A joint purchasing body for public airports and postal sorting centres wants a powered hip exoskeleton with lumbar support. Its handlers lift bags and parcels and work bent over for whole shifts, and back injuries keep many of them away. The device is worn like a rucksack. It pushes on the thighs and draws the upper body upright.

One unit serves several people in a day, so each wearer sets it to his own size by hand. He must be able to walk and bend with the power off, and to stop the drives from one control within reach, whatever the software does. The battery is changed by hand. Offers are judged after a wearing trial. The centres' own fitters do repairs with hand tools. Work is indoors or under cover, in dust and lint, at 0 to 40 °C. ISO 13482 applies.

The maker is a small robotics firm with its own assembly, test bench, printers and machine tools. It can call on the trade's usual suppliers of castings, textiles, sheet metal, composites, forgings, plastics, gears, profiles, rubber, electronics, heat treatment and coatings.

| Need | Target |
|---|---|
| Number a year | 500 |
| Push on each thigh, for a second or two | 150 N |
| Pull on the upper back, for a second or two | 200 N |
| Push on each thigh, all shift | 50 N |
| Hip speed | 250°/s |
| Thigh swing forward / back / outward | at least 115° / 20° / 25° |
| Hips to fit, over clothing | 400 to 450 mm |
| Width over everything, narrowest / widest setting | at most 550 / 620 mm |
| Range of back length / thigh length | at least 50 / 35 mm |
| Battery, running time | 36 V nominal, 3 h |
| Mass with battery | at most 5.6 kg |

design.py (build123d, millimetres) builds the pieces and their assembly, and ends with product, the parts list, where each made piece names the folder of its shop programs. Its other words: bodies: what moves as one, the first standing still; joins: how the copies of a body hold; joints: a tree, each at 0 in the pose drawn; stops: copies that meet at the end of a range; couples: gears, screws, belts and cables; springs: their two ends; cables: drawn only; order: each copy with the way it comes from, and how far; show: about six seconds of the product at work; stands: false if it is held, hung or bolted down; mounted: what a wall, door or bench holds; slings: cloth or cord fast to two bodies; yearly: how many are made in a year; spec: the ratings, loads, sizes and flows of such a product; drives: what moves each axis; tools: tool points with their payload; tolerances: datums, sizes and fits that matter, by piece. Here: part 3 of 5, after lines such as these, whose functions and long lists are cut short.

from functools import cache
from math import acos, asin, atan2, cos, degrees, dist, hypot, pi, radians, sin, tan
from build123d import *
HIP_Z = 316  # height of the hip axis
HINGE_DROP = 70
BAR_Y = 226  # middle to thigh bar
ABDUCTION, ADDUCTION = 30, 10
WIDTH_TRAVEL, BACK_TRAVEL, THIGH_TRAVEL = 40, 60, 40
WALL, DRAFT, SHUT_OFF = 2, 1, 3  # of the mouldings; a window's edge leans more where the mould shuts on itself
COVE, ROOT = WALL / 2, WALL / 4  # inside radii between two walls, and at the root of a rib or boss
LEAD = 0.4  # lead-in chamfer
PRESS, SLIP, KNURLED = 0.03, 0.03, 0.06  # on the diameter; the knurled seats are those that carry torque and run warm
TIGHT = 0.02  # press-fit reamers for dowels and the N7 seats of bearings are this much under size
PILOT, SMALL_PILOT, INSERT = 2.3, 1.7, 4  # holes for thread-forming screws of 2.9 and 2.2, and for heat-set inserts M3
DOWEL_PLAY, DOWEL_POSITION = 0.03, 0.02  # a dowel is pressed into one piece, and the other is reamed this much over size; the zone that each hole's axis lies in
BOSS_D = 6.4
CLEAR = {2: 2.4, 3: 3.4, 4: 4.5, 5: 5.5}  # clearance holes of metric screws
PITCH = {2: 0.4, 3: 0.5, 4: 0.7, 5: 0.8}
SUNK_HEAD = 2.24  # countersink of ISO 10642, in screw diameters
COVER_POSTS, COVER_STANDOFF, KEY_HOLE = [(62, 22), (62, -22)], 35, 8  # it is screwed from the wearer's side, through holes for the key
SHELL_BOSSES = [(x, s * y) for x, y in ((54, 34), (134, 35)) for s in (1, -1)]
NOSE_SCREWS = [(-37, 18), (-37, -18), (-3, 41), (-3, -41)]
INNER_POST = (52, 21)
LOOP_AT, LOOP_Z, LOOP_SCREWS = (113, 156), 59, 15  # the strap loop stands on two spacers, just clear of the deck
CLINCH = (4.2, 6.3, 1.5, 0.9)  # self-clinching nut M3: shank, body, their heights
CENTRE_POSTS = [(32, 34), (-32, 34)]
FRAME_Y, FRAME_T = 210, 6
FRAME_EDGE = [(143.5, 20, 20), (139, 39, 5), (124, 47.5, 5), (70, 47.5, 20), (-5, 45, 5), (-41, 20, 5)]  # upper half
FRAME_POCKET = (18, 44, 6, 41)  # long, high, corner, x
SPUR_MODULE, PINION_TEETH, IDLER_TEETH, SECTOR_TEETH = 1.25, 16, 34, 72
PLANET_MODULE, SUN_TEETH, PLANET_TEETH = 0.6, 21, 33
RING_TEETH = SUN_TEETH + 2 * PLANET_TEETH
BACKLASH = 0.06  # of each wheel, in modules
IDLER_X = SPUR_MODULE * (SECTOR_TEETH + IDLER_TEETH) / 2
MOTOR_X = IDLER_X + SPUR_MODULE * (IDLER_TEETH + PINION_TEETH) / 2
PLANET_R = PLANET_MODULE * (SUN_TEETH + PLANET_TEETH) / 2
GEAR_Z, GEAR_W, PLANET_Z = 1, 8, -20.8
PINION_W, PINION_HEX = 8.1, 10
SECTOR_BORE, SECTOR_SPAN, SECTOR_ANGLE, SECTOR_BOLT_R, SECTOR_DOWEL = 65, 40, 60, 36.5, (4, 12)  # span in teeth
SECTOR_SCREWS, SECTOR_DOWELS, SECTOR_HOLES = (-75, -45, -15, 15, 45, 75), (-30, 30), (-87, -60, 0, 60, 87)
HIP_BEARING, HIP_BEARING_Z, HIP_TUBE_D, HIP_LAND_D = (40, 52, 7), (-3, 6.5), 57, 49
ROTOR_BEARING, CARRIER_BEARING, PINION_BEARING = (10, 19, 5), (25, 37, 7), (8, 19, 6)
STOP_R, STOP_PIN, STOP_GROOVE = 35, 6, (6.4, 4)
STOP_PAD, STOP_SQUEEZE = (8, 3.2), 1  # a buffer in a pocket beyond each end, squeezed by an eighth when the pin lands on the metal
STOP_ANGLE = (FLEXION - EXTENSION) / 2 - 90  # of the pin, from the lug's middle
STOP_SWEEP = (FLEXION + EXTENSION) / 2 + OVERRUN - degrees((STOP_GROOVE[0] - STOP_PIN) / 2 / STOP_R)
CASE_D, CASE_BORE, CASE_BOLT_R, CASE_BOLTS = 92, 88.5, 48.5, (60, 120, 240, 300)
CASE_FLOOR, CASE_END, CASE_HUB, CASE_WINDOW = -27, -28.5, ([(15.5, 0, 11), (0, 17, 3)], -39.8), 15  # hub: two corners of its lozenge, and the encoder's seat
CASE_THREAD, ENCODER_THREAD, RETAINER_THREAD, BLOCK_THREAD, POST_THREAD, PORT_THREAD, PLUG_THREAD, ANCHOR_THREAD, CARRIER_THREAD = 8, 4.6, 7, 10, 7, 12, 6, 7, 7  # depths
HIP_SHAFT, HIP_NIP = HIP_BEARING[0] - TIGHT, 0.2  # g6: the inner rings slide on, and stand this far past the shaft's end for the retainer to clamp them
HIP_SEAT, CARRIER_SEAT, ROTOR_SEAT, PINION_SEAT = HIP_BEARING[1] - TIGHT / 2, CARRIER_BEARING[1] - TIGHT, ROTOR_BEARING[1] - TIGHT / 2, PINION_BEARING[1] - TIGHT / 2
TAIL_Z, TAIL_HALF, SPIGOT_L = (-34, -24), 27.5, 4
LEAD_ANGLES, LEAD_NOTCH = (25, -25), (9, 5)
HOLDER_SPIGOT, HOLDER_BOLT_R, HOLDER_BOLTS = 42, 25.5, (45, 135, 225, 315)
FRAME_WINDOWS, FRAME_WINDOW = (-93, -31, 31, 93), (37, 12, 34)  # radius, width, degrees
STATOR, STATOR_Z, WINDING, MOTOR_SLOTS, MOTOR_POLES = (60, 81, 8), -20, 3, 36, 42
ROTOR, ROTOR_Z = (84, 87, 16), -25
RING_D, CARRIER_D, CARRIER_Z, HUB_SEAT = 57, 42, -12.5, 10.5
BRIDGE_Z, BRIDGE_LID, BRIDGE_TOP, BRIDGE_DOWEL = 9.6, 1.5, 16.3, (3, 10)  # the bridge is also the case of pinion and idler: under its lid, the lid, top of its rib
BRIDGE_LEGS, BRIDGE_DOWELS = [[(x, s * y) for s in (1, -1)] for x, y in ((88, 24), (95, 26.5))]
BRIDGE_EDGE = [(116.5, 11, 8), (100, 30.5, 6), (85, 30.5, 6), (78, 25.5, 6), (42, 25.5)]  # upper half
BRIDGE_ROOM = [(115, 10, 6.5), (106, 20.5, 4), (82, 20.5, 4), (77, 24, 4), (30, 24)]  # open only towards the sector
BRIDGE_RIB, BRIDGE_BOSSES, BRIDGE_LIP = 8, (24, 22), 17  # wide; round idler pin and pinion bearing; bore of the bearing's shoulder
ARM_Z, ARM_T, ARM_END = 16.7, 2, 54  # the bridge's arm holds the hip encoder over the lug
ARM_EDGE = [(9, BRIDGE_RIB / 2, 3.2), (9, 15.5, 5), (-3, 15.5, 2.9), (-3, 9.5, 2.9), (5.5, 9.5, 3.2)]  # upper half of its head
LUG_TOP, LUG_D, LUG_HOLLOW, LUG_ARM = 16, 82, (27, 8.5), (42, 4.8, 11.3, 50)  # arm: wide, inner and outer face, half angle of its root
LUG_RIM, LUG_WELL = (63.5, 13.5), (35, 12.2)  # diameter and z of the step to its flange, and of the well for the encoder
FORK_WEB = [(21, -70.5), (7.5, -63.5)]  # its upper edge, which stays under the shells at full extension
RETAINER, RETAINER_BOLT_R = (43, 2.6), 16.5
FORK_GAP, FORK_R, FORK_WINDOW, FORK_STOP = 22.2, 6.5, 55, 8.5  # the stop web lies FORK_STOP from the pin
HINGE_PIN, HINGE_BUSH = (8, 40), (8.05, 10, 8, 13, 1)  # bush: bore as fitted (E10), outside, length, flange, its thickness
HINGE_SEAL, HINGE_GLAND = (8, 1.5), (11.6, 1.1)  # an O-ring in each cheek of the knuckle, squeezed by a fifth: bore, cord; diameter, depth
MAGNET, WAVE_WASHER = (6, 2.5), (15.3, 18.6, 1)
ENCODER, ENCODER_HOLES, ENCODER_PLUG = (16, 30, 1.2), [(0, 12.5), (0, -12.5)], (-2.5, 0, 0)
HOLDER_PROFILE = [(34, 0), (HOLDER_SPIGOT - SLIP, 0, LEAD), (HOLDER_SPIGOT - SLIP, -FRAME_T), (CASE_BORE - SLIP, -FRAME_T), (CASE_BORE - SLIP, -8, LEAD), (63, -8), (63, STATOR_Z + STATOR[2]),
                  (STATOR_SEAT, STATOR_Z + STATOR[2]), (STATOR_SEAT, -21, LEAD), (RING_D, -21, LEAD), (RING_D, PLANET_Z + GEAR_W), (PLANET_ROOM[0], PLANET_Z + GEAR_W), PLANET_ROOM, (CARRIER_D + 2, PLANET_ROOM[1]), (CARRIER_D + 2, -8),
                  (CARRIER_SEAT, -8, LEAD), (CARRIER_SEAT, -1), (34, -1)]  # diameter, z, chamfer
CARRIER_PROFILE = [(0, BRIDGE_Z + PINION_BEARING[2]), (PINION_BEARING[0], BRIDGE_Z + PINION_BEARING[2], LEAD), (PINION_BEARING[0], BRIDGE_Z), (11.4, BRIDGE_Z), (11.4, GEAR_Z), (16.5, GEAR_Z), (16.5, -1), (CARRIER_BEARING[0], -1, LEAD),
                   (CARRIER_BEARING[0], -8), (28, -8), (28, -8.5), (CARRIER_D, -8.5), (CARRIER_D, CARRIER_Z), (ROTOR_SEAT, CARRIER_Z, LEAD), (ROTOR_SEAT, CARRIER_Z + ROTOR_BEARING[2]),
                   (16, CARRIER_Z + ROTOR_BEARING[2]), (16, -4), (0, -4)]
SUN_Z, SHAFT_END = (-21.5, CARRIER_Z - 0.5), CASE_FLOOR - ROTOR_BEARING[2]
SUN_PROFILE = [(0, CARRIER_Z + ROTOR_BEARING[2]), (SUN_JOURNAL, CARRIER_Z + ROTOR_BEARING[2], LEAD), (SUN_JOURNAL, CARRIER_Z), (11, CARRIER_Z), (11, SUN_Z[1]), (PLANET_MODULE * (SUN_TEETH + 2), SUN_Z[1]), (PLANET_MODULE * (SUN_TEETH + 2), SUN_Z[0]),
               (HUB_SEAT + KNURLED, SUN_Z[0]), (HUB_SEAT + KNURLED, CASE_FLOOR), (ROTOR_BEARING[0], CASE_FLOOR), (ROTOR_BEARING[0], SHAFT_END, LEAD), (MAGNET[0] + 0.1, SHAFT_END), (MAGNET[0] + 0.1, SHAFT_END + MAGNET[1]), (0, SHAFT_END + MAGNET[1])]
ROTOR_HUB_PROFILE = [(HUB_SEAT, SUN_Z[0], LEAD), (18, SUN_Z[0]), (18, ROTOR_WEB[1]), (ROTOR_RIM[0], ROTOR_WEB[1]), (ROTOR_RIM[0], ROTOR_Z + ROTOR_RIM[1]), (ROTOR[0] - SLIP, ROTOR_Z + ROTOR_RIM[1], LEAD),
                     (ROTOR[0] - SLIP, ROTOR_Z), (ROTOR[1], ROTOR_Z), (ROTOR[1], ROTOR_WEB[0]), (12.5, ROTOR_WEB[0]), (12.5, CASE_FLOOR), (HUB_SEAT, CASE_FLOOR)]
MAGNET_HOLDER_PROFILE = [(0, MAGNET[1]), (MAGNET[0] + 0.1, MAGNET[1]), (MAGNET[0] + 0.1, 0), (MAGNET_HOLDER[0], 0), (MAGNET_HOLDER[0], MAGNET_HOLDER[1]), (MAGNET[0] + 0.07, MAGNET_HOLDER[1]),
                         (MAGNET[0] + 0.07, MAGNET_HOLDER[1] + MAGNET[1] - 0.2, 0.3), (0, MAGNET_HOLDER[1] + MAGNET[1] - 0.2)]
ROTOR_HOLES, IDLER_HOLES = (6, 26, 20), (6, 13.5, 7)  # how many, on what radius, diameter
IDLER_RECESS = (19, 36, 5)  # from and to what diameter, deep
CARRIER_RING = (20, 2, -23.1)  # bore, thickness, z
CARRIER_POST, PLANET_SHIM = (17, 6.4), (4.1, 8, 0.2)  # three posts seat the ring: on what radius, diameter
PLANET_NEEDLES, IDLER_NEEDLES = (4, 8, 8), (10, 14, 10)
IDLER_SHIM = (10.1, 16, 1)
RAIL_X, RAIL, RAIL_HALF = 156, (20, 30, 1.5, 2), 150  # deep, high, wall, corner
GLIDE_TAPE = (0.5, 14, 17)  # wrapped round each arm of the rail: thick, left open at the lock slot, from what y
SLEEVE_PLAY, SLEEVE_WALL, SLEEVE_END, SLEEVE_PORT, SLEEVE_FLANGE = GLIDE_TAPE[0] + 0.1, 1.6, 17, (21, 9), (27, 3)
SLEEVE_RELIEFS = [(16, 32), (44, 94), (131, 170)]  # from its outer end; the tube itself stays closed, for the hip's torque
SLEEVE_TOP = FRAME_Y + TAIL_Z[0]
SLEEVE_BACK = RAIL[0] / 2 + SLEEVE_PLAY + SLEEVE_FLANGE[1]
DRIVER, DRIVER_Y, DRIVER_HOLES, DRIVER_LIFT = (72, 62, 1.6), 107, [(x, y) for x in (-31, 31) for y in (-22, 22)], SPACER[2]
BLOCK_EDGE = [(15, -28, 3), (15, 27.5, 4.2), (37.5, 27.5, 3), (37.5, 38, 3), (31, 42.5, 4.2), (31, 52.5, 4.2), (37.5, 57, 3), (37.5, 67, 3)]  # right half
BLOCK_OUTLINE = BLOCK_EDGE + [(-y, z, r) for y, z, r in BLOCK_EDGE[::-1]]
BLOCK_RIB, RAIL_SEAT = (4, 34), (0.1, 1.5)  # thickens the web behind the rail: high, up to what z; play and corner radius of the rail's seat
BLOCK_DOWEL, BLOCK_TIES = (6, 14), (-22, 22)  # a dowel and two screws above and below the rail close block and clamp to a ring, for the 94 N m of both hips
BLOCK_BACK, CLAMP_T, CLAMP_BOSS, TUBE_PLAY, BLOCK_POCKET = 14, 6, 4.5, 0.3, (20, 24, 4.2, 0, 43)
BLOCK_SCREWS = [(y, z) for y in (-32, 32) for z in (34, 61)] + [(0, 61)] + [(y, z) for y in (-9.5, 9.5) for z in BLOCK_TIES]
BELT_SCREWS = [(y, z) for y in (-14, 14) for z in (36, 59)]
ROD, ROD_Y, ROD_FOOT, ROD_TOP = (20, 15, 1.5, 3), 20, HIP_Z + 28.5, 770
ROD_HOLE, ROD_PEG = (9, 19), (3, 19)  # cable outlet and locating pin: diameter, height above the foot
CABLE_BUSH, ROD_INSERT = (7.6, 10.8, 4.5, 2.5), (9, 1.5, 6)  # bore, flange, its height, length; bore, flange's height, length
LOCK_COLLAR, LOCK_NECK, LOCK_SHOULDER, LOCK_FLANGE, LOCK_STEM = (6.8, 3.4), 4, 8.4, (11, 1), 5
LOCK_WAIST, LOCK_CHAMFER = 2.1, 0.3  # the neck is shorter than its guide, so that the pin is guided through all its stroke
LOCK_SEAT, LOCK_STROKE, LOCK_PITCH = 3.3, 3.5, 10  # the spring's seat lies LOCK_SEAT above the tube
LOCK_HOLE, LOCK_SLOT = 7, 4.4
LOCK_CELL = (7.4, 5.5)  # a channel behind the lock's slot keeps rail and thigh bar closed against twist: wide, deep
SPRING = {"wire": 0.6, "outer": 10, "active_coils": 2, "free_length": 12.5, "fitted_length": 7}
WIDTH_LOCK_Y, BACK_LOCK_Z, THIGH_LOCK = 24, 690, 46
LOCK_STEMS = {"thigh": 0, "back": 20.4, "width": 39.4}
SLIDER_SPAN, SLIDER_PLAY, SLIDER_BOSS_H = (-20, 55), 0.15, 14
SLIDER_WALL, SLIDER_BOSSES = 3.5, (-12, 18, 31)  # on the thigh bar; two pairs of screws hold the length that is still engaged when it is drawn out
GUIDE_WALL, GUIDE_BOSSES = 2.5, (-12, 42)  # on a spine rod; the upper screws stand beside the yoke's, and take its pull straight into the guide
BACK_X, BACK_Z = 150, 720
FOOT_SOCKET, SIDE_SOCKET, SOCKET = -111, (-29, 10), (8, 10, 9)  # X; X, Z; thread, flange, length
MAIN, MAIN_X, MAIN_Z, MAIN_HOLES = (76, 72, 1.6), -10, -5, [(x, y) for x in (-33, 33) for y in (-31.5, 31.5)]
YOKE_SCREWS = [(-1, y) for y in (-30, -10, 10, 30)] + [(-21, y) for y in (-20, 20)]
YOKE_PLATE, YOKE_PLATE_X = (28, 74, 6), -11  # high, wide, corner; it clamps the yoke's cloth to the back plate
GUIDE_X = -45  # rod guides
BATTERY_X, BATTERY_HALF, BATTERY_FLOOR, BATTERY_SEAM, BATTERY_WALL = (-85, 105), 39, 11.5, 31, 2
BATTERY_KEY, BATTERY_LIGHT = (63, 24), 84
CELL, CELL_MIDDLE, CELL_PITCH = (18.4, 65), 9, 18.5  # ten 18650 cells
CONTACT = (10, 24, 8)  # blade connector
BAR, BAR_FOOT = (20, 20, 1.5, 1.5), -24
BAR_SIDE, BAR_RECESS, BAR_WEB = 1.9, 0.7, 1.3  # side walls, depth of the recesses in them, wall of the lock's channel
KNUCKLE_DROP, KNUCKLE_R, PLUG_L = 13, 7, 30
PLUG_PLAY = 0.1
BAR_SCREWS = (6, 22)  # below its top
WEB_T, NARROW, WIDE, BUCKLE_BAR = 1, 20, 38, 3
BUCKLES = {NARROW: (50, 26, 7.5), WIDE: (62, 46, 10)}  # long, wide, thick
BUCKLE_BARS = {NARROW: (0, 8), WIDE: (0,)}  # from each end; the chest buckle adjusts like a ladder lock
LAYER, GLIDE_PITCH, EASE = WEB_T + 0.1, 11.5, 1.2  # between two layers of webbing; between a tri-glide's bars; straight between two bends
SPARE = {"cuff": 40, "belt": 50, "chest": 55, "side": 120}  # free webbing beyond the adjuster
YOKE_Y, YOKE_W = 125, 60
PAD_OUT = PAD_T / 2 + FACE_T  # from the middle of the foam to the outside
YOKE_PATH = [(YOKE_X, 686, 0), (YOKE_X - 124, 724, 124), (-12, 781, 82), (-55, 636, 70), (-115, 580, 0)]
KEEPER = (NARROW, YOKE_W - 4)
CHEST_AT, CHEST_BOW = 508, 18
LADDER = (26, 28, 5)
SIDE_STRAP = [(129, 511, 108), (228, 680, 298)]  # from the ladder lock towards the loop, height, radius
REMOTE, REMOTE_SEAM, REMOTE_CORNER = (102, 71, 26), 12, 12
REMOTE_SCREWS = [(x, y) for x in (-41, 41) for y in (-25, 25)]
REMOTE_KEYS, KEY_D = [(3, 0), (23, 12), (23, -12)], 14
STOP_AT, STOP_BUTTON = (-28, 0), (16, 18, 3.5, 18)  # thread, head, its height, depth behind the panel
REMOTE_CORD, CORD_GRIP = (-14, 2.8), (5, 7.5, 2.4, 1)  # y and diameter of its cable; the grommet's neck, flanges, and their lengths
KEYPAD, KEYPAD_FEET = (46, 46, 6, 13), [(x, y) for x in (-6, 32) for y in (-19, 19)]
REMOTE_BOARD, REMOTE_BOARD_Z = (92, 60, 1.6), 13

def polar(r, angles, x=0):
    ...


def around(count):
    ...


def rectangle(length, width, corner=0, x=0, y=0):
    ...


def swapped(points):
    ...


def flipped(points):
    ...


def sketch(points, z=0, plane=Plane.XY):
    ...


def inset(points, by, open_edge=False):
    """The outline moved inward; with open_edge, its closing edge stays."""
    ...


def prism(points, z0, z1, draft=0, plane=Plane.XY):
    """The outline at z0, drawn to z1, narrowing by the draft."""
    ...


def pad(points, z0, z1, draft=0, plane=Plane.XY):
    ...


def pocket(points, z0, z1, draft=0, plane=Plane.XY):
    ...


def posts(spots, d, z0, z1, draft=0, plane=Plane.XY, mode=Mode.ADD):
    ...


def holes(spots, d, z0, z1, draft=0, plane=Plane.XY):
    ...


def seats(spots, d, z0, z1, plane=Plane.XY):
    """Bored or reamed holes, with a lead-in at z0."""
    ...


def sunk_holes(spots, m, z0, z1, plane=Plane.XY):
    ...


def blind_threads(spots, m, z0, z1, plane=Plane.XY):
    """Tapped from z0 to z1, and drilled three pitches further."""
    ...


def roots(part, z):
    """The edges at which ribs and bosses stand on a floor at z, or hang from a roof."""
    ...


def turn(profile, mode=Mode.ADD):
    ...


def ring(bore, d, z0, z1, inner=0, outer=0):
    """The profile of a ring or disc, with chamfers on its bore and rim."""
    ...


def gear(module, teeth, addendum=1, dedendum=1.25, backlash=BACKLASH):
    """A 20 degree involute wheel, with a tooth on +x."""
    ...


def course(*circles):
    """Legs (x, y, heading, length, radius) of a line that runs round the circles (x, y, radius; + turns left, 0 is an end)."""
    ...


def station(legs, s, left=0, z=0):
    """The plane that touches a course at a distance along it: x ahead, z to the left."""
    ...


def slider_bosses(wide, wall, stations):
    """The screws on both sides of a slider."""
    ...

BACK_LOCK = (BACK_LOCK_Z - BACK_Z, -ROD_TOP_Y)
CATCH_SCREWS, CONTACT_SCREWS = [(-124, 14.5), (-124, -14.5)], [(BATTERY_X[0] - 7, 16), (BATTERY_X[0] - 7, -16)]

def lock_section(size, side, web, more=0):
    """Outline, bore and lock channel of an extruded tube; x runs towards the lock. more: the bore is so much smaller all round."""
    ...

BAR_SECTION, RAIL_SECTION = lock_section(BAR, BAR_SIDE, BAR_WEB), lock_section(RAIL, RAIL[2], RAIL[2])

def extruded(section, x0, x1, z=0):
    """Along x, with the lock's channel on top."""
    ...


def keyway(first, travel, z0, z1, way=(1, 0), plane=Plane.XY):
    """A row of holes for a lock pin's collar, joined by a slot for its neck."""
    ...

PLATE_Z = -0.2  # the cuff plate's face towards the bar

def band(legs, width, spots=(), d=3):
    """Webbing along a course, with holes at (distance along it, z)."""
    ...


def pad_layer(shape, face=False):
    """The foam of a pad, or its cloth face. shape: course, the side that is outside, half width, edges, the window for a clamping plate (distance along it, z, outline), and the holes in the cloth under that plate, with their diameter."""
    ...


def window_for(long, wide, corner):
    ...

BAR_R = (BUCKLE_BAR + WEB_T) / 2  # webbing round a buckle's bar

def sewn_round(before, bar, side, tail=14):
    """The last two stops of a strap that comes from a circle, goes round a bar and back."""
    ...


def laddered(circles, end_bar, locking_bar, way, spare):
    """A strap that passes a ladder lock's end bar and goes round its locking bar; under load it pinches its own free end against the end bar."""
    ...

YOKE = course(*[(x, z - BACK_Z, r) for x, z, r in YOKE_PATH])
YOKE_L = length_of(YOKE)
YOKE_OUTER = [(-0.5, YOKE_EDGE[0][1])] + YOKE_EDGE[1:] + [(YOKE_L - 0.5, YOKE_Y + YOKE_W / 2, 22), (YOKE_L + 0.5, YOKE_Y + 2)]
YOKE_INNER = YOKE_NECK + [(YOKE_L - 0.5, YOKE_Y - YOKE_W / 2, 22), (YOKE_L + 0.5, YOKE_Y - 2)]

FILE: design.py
YOKE_HOLES = [(BACK_Z + x - YOKE_PATH[0][1], y) for x, y in YOKE_SCREWS]


YOKE_SHAPE = (YOKE, -1, YOKE_Y + YOKE_W / 2 + 2, [(YOKE_OUTER, 1), (flipped(YOKE_OUTER)[::-1], -1), (YOKE_INNER, 0)], (BACK_Z + YOKE_PLATE_X - YOKE_PATH[0][1], 0, window_for(*YOKE_PLATE)), YOKE_HOLES, 3.2)


def make_yoke_pad():
    return pad_layer(YOKE_SHAPE)


def make_yoke_face():
    return pad_layer(YOKE_SHAPE, True)


def make_strap_keeper():
    with BuildPart() as keeper:
        pad(rectangle(*KEEPER), 0, WEB_T)
    return keeper.part


def chest_course():
    start, bend = (YOKE_Y + YOKE_W / 2 - 4, WEB_T / 2, 0), (YOKE_Y - YOKE_W / 2 + 6, 40 + WEB_T / 2, -40)
    level = (50, CHEST_BOW - 40 - BAR_R - LAYER, 40)
    bars = [((BUCKLES[NARROW][0] - BUCKLE_BAR) / 2 - x, CHEST_BOW) for x in BUCKLE_BARS[NARROW]]
    return laddered([start, bend, level], *bars, -1, SPARE["chest"])


CHEST_STRAP = chest_course()


def make_chest_strap():
    return band(CHEST_STRAP, NARROW)


# The ladder lock hangs on a tab at the yoke's end; from it the side strap runs to the loop on the waist.
UPRIGHT = Plane((0, 0, BACK_Z), (1, 0, 0), (0, -1, 0))
YOKE_TIP = Plane(UPRIGHT.location * station(YOKE, YOKE_L, -PAD_OUT, -YOKE_Y).location)
LOOP_WAY = Vector(LOOP_AT[0] - YOKE_TIP.origin.X, LOOP_AT[1] - YOKE_TIP.origin.Y).normalized()
YOKE_END = Plane(YOKE_TIP.origin, *[way.rotate(Axis.Z, degrees(asin(LOOP_WAY.Y))) for way in (YOKE_TIP.x_dir, YOKE_TIP.z_dir)])
TAB_BAR = (4, BAR_R - WEB_T / 2)
LADDER_TAB = course((-12, -WEB_T / 2, 0), (*TAB_BAR, BAR_R), (TAB_BAR[0] - 4, TAB_BAR[1] + BAR_R, 0))
LADDER_AT = Plane(YOKE_END.from_local_coords((TAB_BAR[0] + (LADDER[0] - BUCKLE_BAR) / 2, 0, TAB_BAR[1])), YOKE_END.x_dir, YOKE_END.z_dir)
LADDER_BAR = LADDER_AT.from_local_coords(((LADDER[0] - BUCKLE_BAR) / 2, 0, 0))
LOOP_HIGH = 9


def side_course():
    """From the loop, where it is sewn, up through the ladder lock."""
    circles = [(x, z - LADDER_BAR.Z, -r) for x, z, r in SIDE_STRAP[::-1]]
    loop = (dist(LOOP_AT, (LADDER_BAR.X, LADDER_BAR.Y)), HIP_Z + LOOP_Z + LOOP_HIGH - LADDER_BAR.Z)
    up = LADDER_AT.origin - LADDER_BAR
    sewn = sewn_round((*circles[0][:2], -circles[0][2]), loop, 1)[1]
    return laddered([sewn, (*loop, -BAR_R), *circles], (0, 0), (up.dot(LOOP_WAY), up.Z), -1, SPARE["side"])


SIDE_COURSE = side_course()


def make_ladder_tab():
    return band(LADDER_TAB, NARROW)


def make_side_strap():
    return band(SIDE_COURSE, NARROW)


# ---- Hip drive

MOTOR = [(MOTOR_X, 0)]
CASE_SCREWS, HOLDER_SCREWS = polar(CASE_BOLT_R, CASE_BOLTS, MOTOR_X), polar(HOLDER_BOLT_R, HOLDER_BOLTS)
PORTS = [(RAIL_X, s * SLEEVE_PORT[0]) for s in (1, -1)]
FRAME_HOLDER_SCREWS, MOTOR_ENCODER_SCREWS = [[(MOTOR_X + x, y) for x, y in spots] for spots in (HOLDER_SCREWS, ENCODER_HOLES)]
RETAINER_SCREWS = polar(RETAINER_BOLT_R, around(4))
PLANET_PINS, CARRIER_POSTS = polar(PLANET_R, around(3)), polar(CARRIER_POST[0], [a + 60 for a in around(3)])
STOP_ENDS = [Plane((*spot, 0), (*polar(1, [a + side * 90])[0], 0), (0, 0, 1)) for side in (1, -1) for a in [180 + side * STOP_SWEEP] for spot in polar(STOP_R, [a])]
STOP_PAD_X = STOP_GROOVE[0] / 2 - STOP_SQUEEZE + STOP_PAD[0] / 2
HIP_TOP = HIP_BEARING_Z[1] + HIP_BEARING[2]
SLEEVE_BORE = rectangle(RAIL[0] + 2 * SLEEVE_PLAY, RAIL[1] + 2 * SLEEVE_PLAY, RAIL[3] + SLEEVE_PLAY)
SPIGOT = [(RAIL_X + x, y, r) for x, y, r in inset(SLEEVE_BORE, 0.05)]


def blend_corners(outline, radius):
    """Rounds the inside corners of a sketch to what a cutter leaves."""
    face, corners = outline.face(), []
    for corner in face.outer_wire().vertices():
        ring_points = [Vector(corner) + Vector(*p) for p in polar(0.2, range(5, 360, 10))]
        if sum(face.is_inside(p) for p in ring_points) > 19:
            corners.append(corner)
    return face.fillet_2d(radius, corners)


def make_side_frame():
    radius, wide, span = FRAME_WINDOW
    with BuildPart() as frame:
        pad(FRAME_EDGE + flipped(FRAME_EDGE), -FRAME_T, 0)
        posts([(0, 0)], HIP_TUBE_D, 0, HIP_TOP)
        holes([(0, 0)], HIP_LAND_D, -FRAME_T, HIP_TOP)
        seats([(0, 0)], HIP_SEAT, HIP_TOP, HIP_BEARING_Z[1])
        seats([(0, 0)], HIP_SEAT, -FRAME_T, HIP_BEARING_Z[0] + HIP_BEARING[2])
        seats(MOTOR, HOLDER_SPIGOT, -FRAME_T, 0)
        seats([(IDLER_X, 0)], IDLER_NEEDLES[0] - PRESS, 0, -FRAME_T)
        holes(BRIDGE_DOWELS, BRIDGE_DOWEL[0] - TIGHT, 0, -FRAME_T)
        with BuildSketch():
            SlotArc(CenterArc((0, 0), STOP_R, 180 - STOP_SWEEP, 2 * STOP_SWEEP, mode=Mode.PRIVATE), STOP_GROOVE[0])
        extrude(amount=-STOP_GROOVE[1], mode=Mode.SUBTRACT)
        for end in STOP_ENDS:
            pocket(rectangle(STOP_PAD[0] + 2, STOP_PAD[1], STOP_PAD[1] / 2 - 0.05, STOP_PAD_X - 1), -STOP_GROOVE[1], 0, plane=end)
        with BuildSketch():
            for angle in FRAME_WINDOWS:
                SlotArc(CenterArc(MOTOR[0], radius, angle - span / 2, span, mode=Mode.PRIVATE), wide)
        extrude(amount=-FRAME_T, mode=Mode.SUBTRACT)
        pocket(rectangle(*FRAME_POCKET), -STOP_GROOVE[1], 0)  # its floor keeps grease in and fingers out
        sunk_holes(CASE_SCREWS, 4, 0, -FRAME_T)
        sunk_holes(FRAME_HOLDER_SCREWS, 3, 0, -FRAME_T)
        holes(SHELL_BOSSES, CLEAR[3], 0, -FRAME_T)
        holes(BRIDGE_LEGS, 4, 0, -FRAME_T)
        holes(NOSE_SCREWS, 3, 0, -FRAME_T)
    return frame.part


def lead_notch(angle, x=0):
    """The way out for the motor's leads."""
    return Plane((x, 0, 0), polar(1, [angle])[0] + (0,), (0, 0, 1))

def make_stator_holder():
    with BuildPart() as holder:
        turn(HOLDER_PROFILE)
        holes(HOLDER_SCREWS, 3, -FRAME_T, PLANET_Z + GEAR_W)
        for angle in LEAD_ANGLES:
            pocket(rectangle(24, LEAD_NOTCH[0], 3, CASE_BORE / 2), -9, -FRAME_T, plane=lead_notch(angle))
    return holder.part


def case_outline(tail=None):
    with BuildSketch() as outline:
        with Locations(*MOTOR):
            Circle(CASE_D / 2)
        with Locations(*CASE_SCREWS):
            Circle(4.5)
        if tail:
            add(sketch(tail))
    return blend_corners(outline, 4.2)


def make_drive_case():
    start, end = MOTOR_X + 26, RAIL_X + SLEEVE_BACK - 1
    tail = rectangle(end - start, 2 * TAIL_HALF, 5, (start + end) / 2)
    with BuildPart() as case:
        extrude(Plane.XY.offset(CASE_END) * case_outline(tail), TAIL_Z[1] - CASE_END, dir=(0, 0, 1))
        extrude(Plane.XY.offset(TAIL_Z[1]) * case_outline(), -FRAME_T - TAIL_Z[1], dir=(0, 0, 1))
        pad(tail, TAIL_Z[0], CASE_END)
        pad([(MOTOR_X + s * x, s * y, r) for s in (1, -1) for x, y, r in CASE_HUB[0]], CASE_HUB[1], CASE_END)
        pad(SPIGOT, TAIL_Z[0], TAIL_Z[0] - SPIGOT_L + LEAD)
        pad(SPIGOT, TAIL_Z[0] - SPIGOT_L + LEAD, TAIL_Z[0] - SPIGOT_L, 45)
        pocket(rectangle(RAIL[0] - 4, RAIL[1] - 4, 4.2, RAIL_X), TAIL_Z[0] - SPIGOT_L, CASE_FLOOR)
        seats(MOTOR, CASE_BORE, -FRAME_T, CASE_FLOOR)
        seats(MOTOR, ROTOR_BEARING[1] + SLIP, CASE_FLOOR, SHAFT_END - WAVE_WASHER[2])
        holes(MOTOR, CASE_WINDOW, CASE_FLOOR, CASE_HUB[1])
        for angle in LEAD_ANGLES:
            pocket(rectangle(12, LEAD_NOTCH[0], 0, CASE_D / 2), -FRAME_T, -FRAME_T - LEAD_NOTCH[1], plane=lead_notch(angle, MOTOR_X))
        blind_threads(CASE_SCREWS, 4, -FRAME_T, -FRAME_T - CASE_THREAD)
        blind_threads(CASE_SCREWS, 4, CASE_END, CASE_END + ANCHOR_THREAD)
        blind_threads(MOTOR_ENCODER_SCREWS, 2, CASE_HUB[1], CASE_HUB[1] + ENCODER_THREAD)
        holes(PORTS, CLEAR[5], TAIL_Z[0], TAIL_Z[1])
    return case.part


def make_rotor_hub():
    count, radius, d = ROTOR_HOLES
    with BuildPart() as hub:
        turn(ROTOR_HUB_PROFILE)
        holes(polar(radius, around(count)), d, CASE_FLOOR, SUN_Z[0])
    return hub.part


def make_magnet_holder():
    with BuildPart() as holder:
        turn(MAGNET_HOLDER_PROFILE)
    return holder.part


def make_sun_shaft():
    with BuildPart() as shaft:
        turn([(min(p[0], 11), *p[1:]) for p in SUN_PROFILE if p[0] <= 11 or p[1] == SUN_Z[0]])
        extrude(Plane.XY.offset(SUN_Z[0]) * gear(PLANET_MODULE, SUN_TEETH), SUN_Z[1] - SUN_Z[0], dir=(0, 0, 1))
    return shaft.part


def make_planet():
    with BuildPart() as planet:
        extrude(gear(PLANET_MODULE, PLANET_TEETH), GEAR_W, dir=(0, 0, 1))
        seats([(0, 0)], PLANET_NEEDLES[1] - TIGHT, GEAR_W, 0)
    return planet.part


def ring_teeth():
    return gear(PLANET_MODULE, RING_TEETH, 1.25, 0.85, -BACKLASH)


def make_ring_gear():
    with BuildPart() as gear_ring:
        turn(ring(0, RING_D + KNURLED, 0, GEAR_W, outer=LEAD))
        extrude(ring_teeth(), GEAR_W, dir=(0, 0, 1), mode=Mode.SUBTRACT)
    return gear_ring.part


def hexagon(across):
    return polar(across / 2 / cos(radians(30)), around(6))


def make_carrier():
    with BuildPart() as carrier:
        turn(CARRIER_PROFILE)
        with BuildPart(mode=Mode.SUBTRACT):  # flats that drive the pinion
            posts([(0, 0)], 14, GEAR_Z, BRIDGE_Z)
            pocket(hexagon(PINION_HEX - SLIP), GEAR_Z, BRIDGE_Z)
        posts(CARRIER_POSTS, CARRIER_POST[1], CARRIER_Z, sum(CARRIER_RING[1:]))
        blind_threads(CARRIER_POSTS, 3, sum(CARRIER_RING[1:]), sum(CARRIER_RING[1:]) + CARRIER_THREAD)
        seats(PLANET_PINS, PLANET_NEEDLES[0] - TIGHT, CARRIER_Z, -8.5)
    return carrier.part


def make_carrier_ring():
    with BuildPart() as plate:
        turn(ring(CARRIER_RING[0], CARRIER_D, 0, CARRIER_RING[1]))
        seats(PLANET_PINS, PLANET_NEEDLES[0] - TIGHT, 0, CARRIER_RING[1])
        sunk_holes(CARRIER_POSTS, 3, 0, CARRIER_RING[1])
    return plate.part


def make_pinion():
    with BuildPart() as pinion:
        extrude(gear(SPUR_MODULE, PINION_TEETH), PINION_W, dir=(0, 0, 1))
        pocket(hexagon(PINION_HEX + 0.1), 0, PINION_W)
    return pinion.part


def make_idler():
    count, radius, d = IDLER_HOLES
    with BuildPart() as idler:
        extrude(gear(SPUR_MODULE, IDLER_TEETH), GEAR_W, dir=(0, 0, 1))
        posts([(0, 0)], IDLER_RECESS[0], GEAR_W, IDLER_NEEDLES[2])
        seats([(0, 0)], IDLER_NEEDLES[1] - TIGHT, IDLER_NEEDLES[2], 0)
        holes(polar(radius, around(count)), d, 0, GEAR_W)
        turn(ring(*IDLER_RECESS[:2], GEAR_W - IDLER_RECESS[2], GEAR_W), Mode.SUBTRACT)
    return idler.part


SECTOR_HALF = 360 / SECTOR_TEETH * (SECTOR_SPAN - 1) / 2  # it ends in the middle of a gap


def make_sector_gear():
    with BuildPart() as sector:
        extrude(gear(SPUR_MODULE, SECTOR_TEETH), GEAR_W, dir=(0, 0, 1))
        holes([(0, 0)], SECTOR_BORE, 0, GEAR_W)
        pocket([(0, 0), *polar(80, (SECTOR_HALF, 135, 225, -SECTOR_HALF))], 0, GEAR_W)
        sunk_holes(polar(SECTOR_BOLT_R, SECTOR_SCREWS), 3, 0, GEAR_W)
        holes(polar(SECTOR_BOLT_R, SECTOR_DOWELS), SECTOR_DOWEL[0] + DOWEL_PLAY, 0, GEAR_W)
        holes(polar(SECTOR_BOLT_R, SECTOR_HOLES), 5, 0, GEAR_W)
    return sector.part


IDLER_ROOM = (IDLER_RECESS[0] + 2, GEAR_Z + IDLER_NEEDLES[2] + IDLER_SHIM[2] + 0.2)  # for the idler's hub and shim: diameter, z


def make_gear_bridge():
    """Carries idler pin and pinion bearing, shuts their grease off from vents and boards, and holds the hip encoder on the axis."""
    lid, front = BRIDGE_Z + BRIDGE_LID, BRIDGE_EDGE[-1][0]
    with BuildSketch() as rib:
        add(sketch(rectangle(MOTOR_X - front, BRIDGE_RIB, 0, (MOTOR_X + front) / 2)))
        for x, d in zip((IDLER_X, MOTOR_X), BRIDGE_BOSSES):
            with Locations((x, 0)):
                Circle(d / 2)
    arm = [(ARM_END, BRIDGE_RIB / 2)] + ARM_EDGE
    with BuildPart() as bridge:
        pad(BRIDGE_EDGE + flipped(BRIDGE_EDGE), 0, lid)
        pocket(BRIDGE_ROOM + flipped(BRIDGE_ROOM), 0, BRIDGE_Z)
        extrude(Plane.XY.offset(lid) * blend_corners(rib, 3.2), BRIDGE_TOP - lid, dir=(0, 0, 1))
        pad(rectangle(ARM_END - front, BRIDGE_RIB, 0, (ARM_END + front) / 2), BRIDGE_TOP, ARM_Z)
        pad(arm + flipped(arm), ARM_Z, ARM_Z + ARM_T)
        holes([(IDLER_X, 0)], IDLER_ROOM[0], BRIDGE_Z, IDLER_ROOM[1])
        seats([(IDLER_X, 0)], IDLER_NEEDLES[0] + DOWEL_PLAY, IDLER_ROOM[1], BRIDGE_TOP)
        seats(MOTOR, PINION_SEAT, BRIDGE_Z, BRIDGE_Z + PINION_BEARING[2])
        holes(MOTOR, BRIDGE_LIP, BRIDGE_Z, BRIDGE_TOP)
        sunk_holes(BRIDGE_LEGS, 4, lid, 0)
        seats(BRIDGE_DOWELS, BRIDGE_DOWEL[0] + DOWEL_PLAY, 0, lid)
        holes(ENCODER_HOLES, 2, ARM_Z, ARM_Z + ARM_T)
    return bridge.part


def both_hands(angles):
    """Places on the lug for the left and for the right hip."""
    return sorted({a % 360 for angle in angles for a in (SECTOR_ANGLE + angle, 180 - SECTOR_ANGLE - angle)})


LUG_SCREWS, LUG_DOWELS = polar(SECTOR_BOLT_R, both_hands(SECTOR_SCREWS)), polar(SECTOR_BOLT_R, both_hands(SECTOR_DOWELS))
STOP_HOLES = polar(STOP_R, (-90 + STOP_ANGLE, -90 - STOP_ANGLE))
HINGE_Z, SHAFT_FOOT = BAR_Y - FRAME_Y, HIP_BEARING_Z[0] + HIP_NIP
HIP_SPACER = (HIP_BEARING[0] + 0.1, RETAINER[0] + 0.5, HIP_BEARING_Z[0] + HIP_BEARING[2], HIP_BEARING_Z[1])  # bore, diameter, from, to


def make_output_lug():
    wide, back, face, half = LUG_ARM
    seat, foot = GEAR_Z + GEAR_W, -HINGE_DROP - FORK_R
    with BuildSketch() as root:
        Circle(LUG_D / 2)
        Polygon((0, 0), *polar(80, (-90 - half, -90, -90 + half)), align=None, mode=Mode.INTERSECT)
    with BuildSketch() as arm:
        add(root.sketch)
        Rectangle(wide, -foot, align=(Align.CENTER, Align.MAX))
    with BuildPart() as lug:
        posts([(0, 0)], LUG_D, seat, LUG_RIM[1])
        posts([(0, 0)], LUG_RIM[0], seat, LUG_TOP)
        extrude(Plane.XY.offset(GEAR_Z) * root.face(), back - GEAR_Z, dir=(0, 0, 1))
        extrude(Plane.XY.offset(back) * blend_corners(arm, 4.2), face - back, dir=(0, 0, 1))
        pad([(wide / 2, foot), *FORK_WEB, *[(-x, y) for x, y in FORK_WEB[::-1]], (-wide / 2, foot)], GEAR_Z, back)
        holes([(0, 0)], HIP_TUBE_D + 2, GEAR_Z, HIP_TOP + 0.5)
        turn([(0, HIP_TOP + 0.5), (RETAINER[0], HIP_TOP + 0.5), (RETAINER[0], HIP_TOP), (HIP_SHAFT, HIP_TOP), (HIP_SHAFT, SHAFT_FOOT, LEAD), (0, SHAFT_FOOT)])
        holes([(0, 0)], LUG_HOLLOW[0], SHAFT_FOOT, LUG_HOLLOW[1])
        holes([(0, 0)], LUG_WELL[0], LUG_TOP, LUG_WELL[1])
        pad([(foot, face), (foot, HINGE_Z + FORK_R, FORK_R), (foot + 2 * FORK_R, HINGE_Z + FORK_R, FORK_R), (foot + 2 * FORK_R, face)], -wide / 2, wide / 2, plane=Plane.YZ)
        pocket([(foot, GEAR_Z), (foot + 5, GEAR_Z), (foot, GEAR_Z + 4)], -wide, wide, plane=Plane.YZ)
        pocket(rectangle(FORK_GAP, 40, 3.2, 0, -FORK_WINDOW - 20), HINGE_Z - FORK_STOP, HINGE_Z + FORK_R)
        pocket(rectangle(FORK_GAP, -foot - 2 * FORK_R - FORK_WINDOW, 3.2, 0, (foot + 2 * FORK_R - FORK_WINDOW) / 2), GEAR_Z, face)
        holes([(-HINGE_DROP, HINGE_Z)], HINGE_BUSH[1], -wide, wide, plane=Plane.YZ)
        holes(LUG_SCREWS, 3, seat, LUG_TOP)
        holes(LUG_DOWELS, SECTOR_DOWEL[0] - TIGHT, seat, LUG_TOP)
        holes(STOP_HOLES, STOP_PIN - TIGHT, GEAR_Z, LUG_TOP)
        blind_threads(RETAINER_SCREWS, 3, SHAFT_FOOT, SHAFT_FOOT + RETAINER_THREAD)
        holes([(0, 0)], MAGNET[0] + 0.1, LUG_WELL[1], LUG_WELL[1] - MAGNET[1])
    return lug.part


def make_bearing_retainer():
    with BuildPart() as retainer:
        turn(ring(20, RETAINER[0], 0, RETAINER[1]))
        sunk_holes(RETAINER_SCREWS, 3, RETAINER[1], 0)
    return retainer.part


def make_bearing_spacer():
    """Faced to the land between the frame's two seats, so that the clamped bearings run without play or strain."""
    with BuildPart() as spacer:
        turn(ring(*HIP_SPACER))
    return spacer.part


def make_stop_pad():
    with BuildPart() as stop:
        pad(rectangle(*STOP_PAD, STOP_PAD[1] / 2 - 0.05), 0, STOP_GROOVE[1])
    return stop.part


PLUG_GROOVE = BAR[0] / 2 - LOCK_CELL[1] - BAR_WEB - PLUG_PLAY  # floor of the groove that clears the lock's channel


def make_knuckle():
    """x fore and aft, y up, z outward; two flats meet the fork's web at the ends of its swing."""
    half = BAR[0] / 2
    flat = lambda angle, along: (FORK_STOP * sin(radians(angle)) + along * cos(radians(angle)), -FORK_STOP * cos(radians(angle)) + along * sin(radians(angle)))
    top, neck = flat(ABDUCTION, 6), -KNUCKLE_DROP + 4
    with BuildPart() as knuckle:
        pad([top, flat(ABDUCTION, 0), flat(-ADDUCTION, 0), flat(-ADDUCTION, -5.5), (neck, -KNUCKLE_R, 3.2), (-KNUCKLE_DROP + 1, -half), (-KNUCKLE_DROP, -half),
             (-KNUCKLE_DROP, half), (-KNUCKLE_DROP + 1, half), (neck, KNUCKLE_R, 3.2), (top[0], KNUCKLE_R, KNUCKLE_R)], -half, half, plane=Plane.YZ)
        pad(swapped(lock_section(BAR, BAR_SIDE, BAR_WEB, PLUG_PLAY)[1]), KNUCKLE_DROP, KNUCKLE_DROP + PLUG_L, plane=Plane.XZ)
        for way in (1, -1):
            holes([(0, 0)], HINGE_GLAND[0], way * half, way * (half - HINGE_GLAND[1]), plane=Plane.YZ)
            seats([(0, 0)], HINGE_PIN[0] - PRESS, way * (half - HINGE_GLAND[1]), 0, Plane.YZ)
        holes([(-KNUCKLE_DROP - y, 0) for y in BAR_SCREWS], 3, -half, half, plane=Plane.YZ)
        blind_threads([(0, -KNUCKLE_DROP - BAR_SCREWS[0])], 3, PLUG_GROOVE, PLUG_GROOVE - PLUG_THREAD)
    return knuckle.part


# ---- Width slide, spine and locks

def sleeve_outline():
    (port, boss), (flange, _) = SLEEVE_PORT, SLEEVE_FLANGE
    x, y, inner = RAIL[0] / 2 + SLEEVE_PLAY + SLEEVE_WALL, RAIL[1] / 2 + SLEEVE_PLAY + SLEEVE_WALL, RAIL[0] / 2 + SLEEVE_PLAY
    half = [(SLEEVE_BACK, flange, 1), (inner, flange, 1), (inner, y, 1), (boss / 2, y, 1), (boss / 2, port + boss / 2, 1.5), (-boss / 2, port + boss / 2, 1.5), (-boss / 2, y, 1), (-x, y, 4)]
    return half + flipped(half)


SLEEVE_L = SLEEVE_TOP - SLEEVE_END
SLEEVE_THREADS, SLEEVE_COVER = [(y, DRIVER_Y + x - SLEEVE_TOP) for x, y in DRIVER_HOLES], [(z, y - SLEEVE_TOP) for y, z in COVER_POSTS]
SLEEVE_POSTS = [(s * INNER_POST[1], INNER_POST[0] - SLEEVE_TOP) for s in (1, -1)]
SLEEVE_LOCK = [(0, WIDTH_LOCK_Y - SLEEVE_TOP)]


def make_waist_sleeve():
    with BuildPart() as sleeve:
        pad(sleeve_outline(), -SLEEVE_L, 0)
        pocket(SLEEVE_BORE, -SLEEVE_L, 0)
        holes([(0, y) for _, y in PORTS], 5 - PITCH[5], -SLEEVE_L, 0)
        holes([(0, y) for _, y in PORTS], 5, -PORT_THREAD, 0)
        for (start, end), side in ((span, side) for span in SLEEVE_RELIEFS for side in (1, -1)):
            pocket(rectangle(30, end - start, 4.2, side * (RAIL[1] / 2 + SLEEVE_PLAY + SLEEVE_WALL + 15.5), -(start + end) / 2), -RAIL[0], RAIL[0], plane=Plane.YZ)
        holes(SLEEVE_COVER, CLEAR[3], SLEEVE_BACK, 0, plane=Plane.YZ)
        holes(SLEEVE_COVER, KEY_HOLE, -SLEEVE_PORT[1], SLEEVE_PORT[1] / 2 + 1, plane=Plane.YZ)
        holes(SLEEVE_THREADS, 3, SLEEVE_BACK, SLEEVE_BACK - SLEEVE_FLANGE[1], plane=Plane.YZ)
        holes(SLEEVE_POSTS, 3, -SLEEVE_PORT[1], SLEEVE_PORT[1] / 2, plane=Plane.YZ)
        holes(SLEEVE_LOCK, LOCK_HOLE, SLEEVE_BACK, 0, plane=Plane.YZ)
        holes(SLEEVE_LOCK, SPRING["outer"] + 1, SLEEVE_BACK, RAIL[0] / 2 + LOCK_SEAT, plane=Plane.YZ)
    return sleeve.part


def make_width_rail():
    with BuildPart() as rail:
        extruded(RAIL_SECTION, -RAIL_HALF, RAIL_HALF)
        for side in (1, -1):
            keyway((side * WIDTH_LOCK_Y, 0), WIDTH_TRAVEL, RAIL[0] / 2 - RAIL[2] - 1, RAIL[0], (side, 0))
    return rail.part


ROD_PEGS, ROD_OUTLETS = [[(s * ROD_Y, ROD_FOOT - HIP_Z + high) for s in (1, -1)] for _, high in (ROD_PEG, ROD_HOLE)]
BLOCK_FRONT = -RAIL[0] / 2 + TUBE_PLAY  # the clamp bears on rail and rods before it meets the block


BLOCK_DOWELS = [(0, z) for z in BLOCK_TIES]


def block_rib():
    half, low, corner = BLOCK_EDGE[0]
    return rectangle(2 * half, BLOCK_RIB[1] - low, corner, 0, (BLOCK_RIB[1] + low) / 2)


def make_centre_block():
    foot = ROD_FOOT - HIP_Z
    with BuildPart() as block:
        pad(BLOCK_OUTLINE, BLOCK_FRONT, BLOCK_BACK)
        pad(block_rib(), BLOCK_BACK, BLOCK_BACK + BLOCK_RIB[0])
        pocket(rectangle(RAIL[1] + RAIL_SEAT[0], 2 * RAIL[0], RAIL_SEAT[1], 0, -RAIL[0] / 2), -RAIL[0], RAIL[0], plane=Plane.YZ)
        for side in (1, -1):
            pocket(rectangle(ROD[1] + TUBE_PLAY, 60, 4.2, side * ROD_Y, foot - 4.2 + 30), BLOCK_FRONT, ROD[0] / 2)
        pocket(rectangle(*BLOCK_POCKET), BLOCK_FRONT, ROD[0] / 2)
        holes(ROD_OUTLETS, ROD_HOLE[0] + 2, 0, BLOCK_BACK)
        blind_threads(BLOCK_SCREWS, 4, BLOCK_FRONT, BLOCK_FRONT + BLOCK_THREAD)
        seats(BLOCK_DOWELS, BLOCK_DOWEL[0] + DOWEL_PLAY, BLOCK_FRONT, BLOCK_BACK + BLOCK_RIB[0])
        blind_threads(CENTRE_POSTS, 3, BLOCK_BACK, BLOCK_BACK - POST_THREAD)
    return block.part


def make_centre_clamp():
    with BuildPart() as clamp:
        pad(BLOCK_OUTLINE, 0, CLAMP_T)
        posts(BELT_SCREWS, 9, 0, -CLAMP_BOSS)
        sunk_holes(BLOCK_SCREWS, 4, 0, CLAMP_T)
        holes(BELT_SCREWS, 4, -CLAMP_BOSS, CLAMP_T)
        holes(ROD_PEGS, ROD_PEG[0] - TIGHT, 0, CLAMP_T)
        seats(BLOCK_DOWELS, BLOCK_DOWEL[0] - TIGHT, 0, CLAMP_T)
    return clamp.part


def lock_profile(stem):
    """From the spring's seat: collar, neck, the land that takes over in the guide, the shoulder that ends its stroke, flange, and the stem that a finger or button pushes."""
    (collar, long), (flange, thick), high = LOCK_COLLAR, LOCK_FLANGE, SPRING["fitted_length"]
    top, neck = high + thick + stem, long / 2 - LOCK_SEAT
    head = [(LOCK_STEM, top, 0.3), (LOCK_STEM, high + thick)] if stem else []
    return [(0, top), *head, (flange, high + thick), (flange, high), (LOCK_SHOULDER, high), (LOCK_SHOULDER, LOCK_STROKE), (collar, LOCK_STROKE), (collar, neck + LOCK_WAIST, LOCK_CHAMFER),
            (LOCK_NECK, neck + LOCK_WAIST), (LOCK_NECK, neck), (collar, neck, LOCK_CHAMFER), (collar, neck - long, LEAD), (0, neck - long)]


def turned_pin(stem):
    with BuildPart() as pin:
        turn(lock_profile(stem))
    return pin.part


def make_width_lock_pin():
    return turned_pin(LOCK_STEMS["width"])


def make_back_lock_pin():
    return turned_pin(LOCK_STEMS["back"])


def make_thigh_lock_pin():
    return turned_pin(LOCK_STEMS["thigh"])


def make_lock_spring():
    with BuildPart() as spring:
        turn(ring(SPRING["outer"] - 2 * SPRING["wire"], SPRING["outer"], 0, SPRING["fitted_length"]))
    return spring.part


def slider_section(wide, wall):
    """A channel round a tube 20 deep, moved outward by the wall."""
    half, top = wide / 2 + SLIDER_PLAY + wall, BAR[0] + SLIDER_PLAY + wall
    return [(half + 0.2, PLATE_Z), (half, top, 0.8 + wall), (-half, top, 0.8 + wall), (-half - 0.2, PLATE_Z)]


def slider_ends(less=0):
    return prism(rectangle(SLIDER_SPAN[1] - SLIDER_SPAN[0] - 2 * less, 60, 0, sum(SLIDER_SPAN) / 2), PLATE_Z, 30, SHUT_OFF)


def slider(wide, wall, stations, lock, screw_hole):
    bosses = slider_bosses(wide, wall, stations)
    with BuildPart() as channel_piece:
        pad(slider_section(wide, wall), *SLIDER_SPAN, plane=Plane.YZ)
        add(slider_ends(), mode=Mode.INTERSECT)
        posts(bosses, 8, PLATE_Z, SLIDER_BOSS_H, DRAFT / 2)
        for x, y in bosses:
            pad(rectangle(4, 4, 0, x, y * (1 - 3.5 / abs(y))), PLATE_Z, SLIDER_BOSS_H - 1, DRAFT / 2)
        pocket(slider_section(wide, 0), *SLIDER_SPAN, plane=Plane.YZ)
        holes(bosses, screw_hole + 0.25, PLATE_Z, SLIDER_BOSS_H, DRAFT / 2)
        posts([(lock, 0)], SPRING["outer"] + 4, BAR[0] + 1, BAR[0] + LOCK_SEAT + 1, DRAFT)
        holes([(lock, 0)], LOCK_HOLE, 10, 30)
        holes([(lock, 0)], SPRING["outer"] + 1, BAR[0] + LOCK_SEAT, 30)
    return channel_piece.part


def make_thigh_slider():
    return slider(BAR[1], SLIDER_WALL, SLIDER_BOSSES, THIGH_LOCK, 3.2)


def make_rod_guide():
    return slider(ROD[1], GUIDE_WALL, GUIDE_BOSSES, BACK_LOCK[0] - GUIDE_X, PILOT - 0.1)


# ---- Boards, bare

def board(size, spots, d, corner=2):
    with BuildPart() as bare:
        pad(rectangle(size[0], size[1], corner), 0, size[2])
        holes(spots, d, 0, size[2])
    return bare.part


def make_main_board():
    return board(MAIN, MAIN_HOLES, 3.2)


def make_driver_board():
    return board(DRIVER, DRIVER_HOLES, 3.2)


def make_encoder_board():
    return board(ENCODER, ENCODER_HOLES, 2.4)


def make_controller_board():
    with BuildPart() as bare:
        add(board(REMOTE_BOARD, REMOTE_SCREWS, 3.2, 8))
        holes([STOP_AT], STOP_BUTTON[0] + 2, 0, REMOTE_BOARD[2])
    return bare.part


# ---- Hand controller

REMOTE_OUTLINE = rectangle(*REMOTE[:2], REMOTE_CORNER)
CLIP_SCREWS, CORD_Z = [(0, 14), (0, 24)], REMOTE_SEAM - CORD_GRIP[0] / 2
KEY_Z = REMOTE_BOARD_Z + REMOTE_BOARD[2] + 5.5  # 0.4 over the switches


def make_controller_base():
    with BuildPart() as base:
        pad(REMOTE_OUTLINE, REMOTE_SEAM, 0, 2 * DRAFT)
        fillet(base.edges().group_by(Axis.Z)[0], 3)
        pocket(inset(REMOTE_OUTLINE, WALL), REMOTE_SEAM, WALL, 2 * DRAFT)
        fillet(roots(base.part, WALL), COVE)
        posts(REMOTE_SCREWS, 10.5, REMOTE_BOARD_Z, 1.5, -DRAFT)
        posts(CLIP_SCREWS, BOSS_D, 1.5, 7, DRAFT)
        fillet(roots(base.part, WALL), ROOT)
        holes(REMOTE_SCREWS, 6.2, REMOTE_BOARD_Z - WALL, 0, -DRAFT)
        holes(REMOTE_SCREWS, CLEAR[3], 0, REMOTE_BOARD_Z)
        holes(CLIP_SCREWS, PILOT, 0, 7)
        pocket(rectangle(CORD_GRIP[0], 2 * CORD_GRIP[0], CORD_GRIP[0] / 2 - 0.05, REMOTE_CORD[0], REMOTE_SEAM), -REMOTE[0] / 2 - 1, -REMOTE[0] / 2 + 3, plane=Plane.YZ)
    return base.part


def make_controller_lid():
    top, seat = REMOTE[2], REMOTE_BOARD_Z + REMOTE_BOARD[2]
    with BuildPart() as lid:
        pad(REMOTE_OUTLINE, REMOTE_SEAM, top, 2 * DRAFT)
        fillet(lid.edges().group_by(Axis.Z)[-1], 3)
        pocket(inset(REMOTE_OUTLINE, WALL), REMOTE_SEAM, top - WALL, 2 * DRAFT)
        fillet(roots(lid.part, top - WALL), COVE)
        posts(REMOTE_SCREWS, BOSS_D, seat, top - 1.5, -DRAFT)
        fillet(roots(lid.part, top - WALL), ROOT)
        holes(REMOTE_SCREWS, PILOT, seat, top - 2, DRAFT / 2)
        holes(REMOTE_KEYS, KEY_D + 0.6, top - 3, top)
        holes([STOP_AT], STOP_BUTTON[0] + 0.2, top - 3, top)
    return lid.part


def make_keypad():
    top = REMOTE[2] - 2
    with BuildPart() as keys:
        pad(rectangle(*KEYPAD), top - 1, top)
        posts(REMOTE_KEYS, KEY_D, top, top + 3.5, 2 * DRAFT)
        posts(REMOTE_KEYS, 5, top - 1, KEY_Z, 2 * DRAFT)
        posts(KEYPAD_FEET, 4, top - 1, REMOTE_BOARD_Z + REMOTE_BOARD[2], 2 * DRAFT)
    return keys.part


# ---- Bought parts

def metric_screw(profile, socket, top):
    with BuildPart() as screw:
        turn(profile)
        pocket(hexagon(socket), top, top - 0.55 * socket)
    return screw.part


def make_cap_screw(m, length):  # ISO 4762
    head, socket = {2: (3.8, 1.5), 3: (5.5, 2.5), 4: (7, 3), 5: (8.5, 4)}[m]
    return metric_screw([(0, m), (head, m, m / 10), (head, 0), (m, 0), (m, -length, m / 10), (0, -length)], socket, m)


def make_countersunk_screw(m, length):  # ISO 10642
    return metric_screw([(0, 0), (SUNK_HEAD * m, 0), (m, (1 - SUNK_HEAD) * m / 2), (m, -length, m / 10), (0, -length)], m / 2 + 0.5, 0)


def make_button_screw(m, length):  # ISO 7380
    return metric_screw([(0, 0.55 * m), (0.85 * m, 0.55 * m), (1.72 * m, 0.22 * m), (1.9 * m, 0.08 * m), (1.9 * m, 0), (m, 0), (m, -length, m / 10), (0, -length)], m / 2 + 0.5, 0.55 * m)

def make_tapping_screw(d, length):
    with BuildPart() as screw:
        turn([(0, 0.83 * d), (1.24 * d, 0.83 * d), (1.9 * d, 0.48 * d), (1.9 * d, 0), (d, 0), (d, 0.8 * d - length), (0.2 * d, -length), (0, -length)])
        for size in ((d, d / 5), (d / 5, d)):
            pocket(rectangle(*size), d, 0.35 * d)
    return screw.part


def make_ring(bore, d, length, chamfer_size=0):
    """A washer, shim, bush, spacer, pin or magnet."""
    with BuildPart() as piece:
        turn(ring(bore, d, 0, length, outer=chamfer_size))
    return piece.part


def make_nut(m, across, high):
    with BuildPart() as nut:
        pad(hexagon(across), 0, high)
        holes([(0, 0)], m, 0, high)
    return nut.part


def make_insert(m, length):
    with BuildPart() as insert:
        turn(ring(m, INSERT, -length, 0))
    return insert.part


def make_standoff(length):
    with BuildPart() as standoff:
        pad(hexagon(5.5), 0, length)
        posts([(0, 0)], 3, 0, -6)
        holes([(0, 0)], 3, length, length - 7)
    return standoff.part


def make_inner_ring(bore, d, wide):
    return make_ring(bore, bore + 0.32 * (d - bore), wide)


def make_outer_ring(bore, d, wide):
    return make_ring(bore + 0.32 * (d - bore) + 0.5, d, wide, 0.3)


def make_needle_cup(bore, d, wide):
    with BuildPart() as cup:
        turn([(bore + 0.6, wide), (d, wide, 0.3), (d, 0, 0.3), (bore + 0.6, 0), (bore + 0.6, 0.6), (d - 1, 0.6), (d - 1, wide - 0.6), (bore + 0.6, wide - 0.6)])
    return cup.part


def make_needles(bore, d, wide):
    with BuildPart() as needles:
        turn(ring(bore, d - 1.04, 0.65, wide - 0.65))
    return needles.part


def make_motor_stator():
    bore, d, long = STATOR
    with BuildPart() as stator:
        turn(ring(bore, d, 0, long))
        with Locations((0, 0, long / 2)), PolarLocations((bore + d) / 4 + 0.8, MOTOR_SLOTS):
            Box(7, 4.6, long + 2 * WINDING)
    return stator.part


def make_motor_rotor():
    bore, d, long = ROTOR
    with BuildPart() as rotor:
        turn(ring(bore, d, 0, long))
        with Locations((0, 0, STATOR_Z + STATOR[2] / 2 - ROTOR_Z)), PolarLocations(bore / 2, MOTOR_POLES):
            Box(2, 4.8, STATOR[2] + 2)
    return rotor.part


def make_block(length, width, height, corner=0):
    """A pad, a strip, or a bought board or light drawn as its envelope."""
    with BuildPart() as block:
        pad(rectangle(length, width, corner), 0, height)
    return block.part


def make_cable_bush():
    bore, flange, high, long = CABLE_BUSH
    with BuildPart() as bush:
        turn([(bore, high), (flange, high, 0.3), (flange, 0), (ROD_HOLE[0], 0), (ROD_HOLE[0], -long), (bore, -long)])
    return bush.part


def make_tube_insert():
    (deep, wide, wall, corner), (bore, high, long) = ROD, ROD_INSERT
    with BuildPart() as insert:
        pad(rectangle(deep - 0.2, wide - 0.2, corner), 0, high)
        pad(rectangle(deep - 2 * wall, wide - 2 * wall, corner - wall), 0, -long)
        seats([(0, 0)], bore, high, -long)
    return insert.part


def make_cell():
    d, long = CELL
    with BuildPart() as cell:
        turn([(0, long), (6.6, long), (6.6, long - 1.2), (d, long - 1.2, 0.4), (d, 0, 0.4), (0, 0)])
    return cell.part


def make_ring_key():
    with BuildPart() as key:
        posts([(0, 0)], BATTERY_KEY[1], 0, 0.9)
        holes([(0, 0)], BATTERY_KEY[1] - 8, 0.6, 0.9)
    return key.part


def make_round_socket(pins, keys):
    """A push-pull socket; a plug enters only if it has the same pins and keys."""
    thread, flange, long = SOCKET
    with BuildPart() as socket:
        turn([(0, -3), (5, -3), (5, 1.5), (flange, 1.5, 0.3), (flange, 0), (thread, 0), (thread, -long), (0, -long)])
        holes(polar(1.3, around(pins)), 0.8, -3, -6)
        holes(polar(2.5, keys), 1.2, 1.5, -3)
    return socket.part


def make_stop_button():
    thread, head, high, deep = STOP_BUTTON
    with BuildPart() as button:
        turn([(0, high), (head, high, 1), (head, 0), (thread, 0), (thread, -deep + 6), (thread - 3, -deep + 6), (thread - 3, -deep), (0, -deep)])
    return button.part


def make_cord_grip():
    neck, flange, long, thick = CORD_GRIP
    with BuildPart() as grip:
        turn([(REMOTE_CORD[1], long + thick), (flange, long + thick), (flange, long), (neck, long), (neck, 0), (flange, 0), (flange, -thick), (neck - 1, -8), (REMOTE_CORD[1], -8)])
    return grip.part


def make_clinch_nut():
    shank, body, high, deep = CLINCH
    with BuildPart() as nut:
        turn([(3, high), (body, high), (body, 0), (shank, 0), (shank, -deep), (3, -deep)])
    return nut.part


def make_hinge_seal():
    bore, cord = HINGE_SEAL
    with BuildPart() as seal:
        Torus((bore + cord) / 2, cord / 2)
    return seal.part


def make_hinge_bush():
    bore, d, long, flange, thick = HINGE_BUSH
    with BuildPart() as bush:
        turn([(bore, thick), (flange, thick, 0.3), (flange, 0), (d, 0), (d, thick - long, 0.3), (bore, thick - long)])
    return bush.part


def make_glide_tape():
    """Along z, with the lock slot toward y."""
    (thick, gap, start), (deep, high, _, corner) = GLIDE_TAPE, RAIL
    ends = (start - RAIL_HALF) / 2, (RAIL_HALF - start) / 2
    with BuildPart() as tape:
        pad(rectangle(high + 2 * thick, deep + 2 * thick, corner + thick), *ends)
        pocket(rectangle(high, deep, corner), *ends)
        pocket([(-gap / 2, 0), (gap / 2, 0), (gap / 2, deep), (-gap / 2, deep)], *ends)
    return tape.part


BLADES = [(k - 2) * 4 for k in range(5)]  # plus, key, data, thermistor, minus


def make_blade_plug():
    long, wide, high = CONTACT
    with BuildPart() as plug:
        pad(rectangle(long, wide, 0, -long / 2), 0, high)
        pad(rectangle(6, 39, 2.9, -7), 2, 4)
        holes([(x - BATTERY_X[0], y) for x, y in CONTACT_SCREWS], 3.2, 0, high)
        for y in BLADES:
            pad(rectangle(6, 0.8, 0, 3, y), 1.5, high - 1.5)
    return plug.part


def make_blade_socket():
    long, wide, high = CONTACT
    with BuildPart() as socket:
        pad(rectangle(long, wide, 0, long / 2), 0, high)
        for y in BLADES:
            pocket(rectangle(6.5, 0.8, 0, 3.25, y), 1.3, high - 1.3)
    return socket.part


def strap_bar(x, strap):
    posts([(x, 0)], BUCKLE_BAR, -strap / 2 - 1, strap / 2 + 1, plane=Plane.XZ)
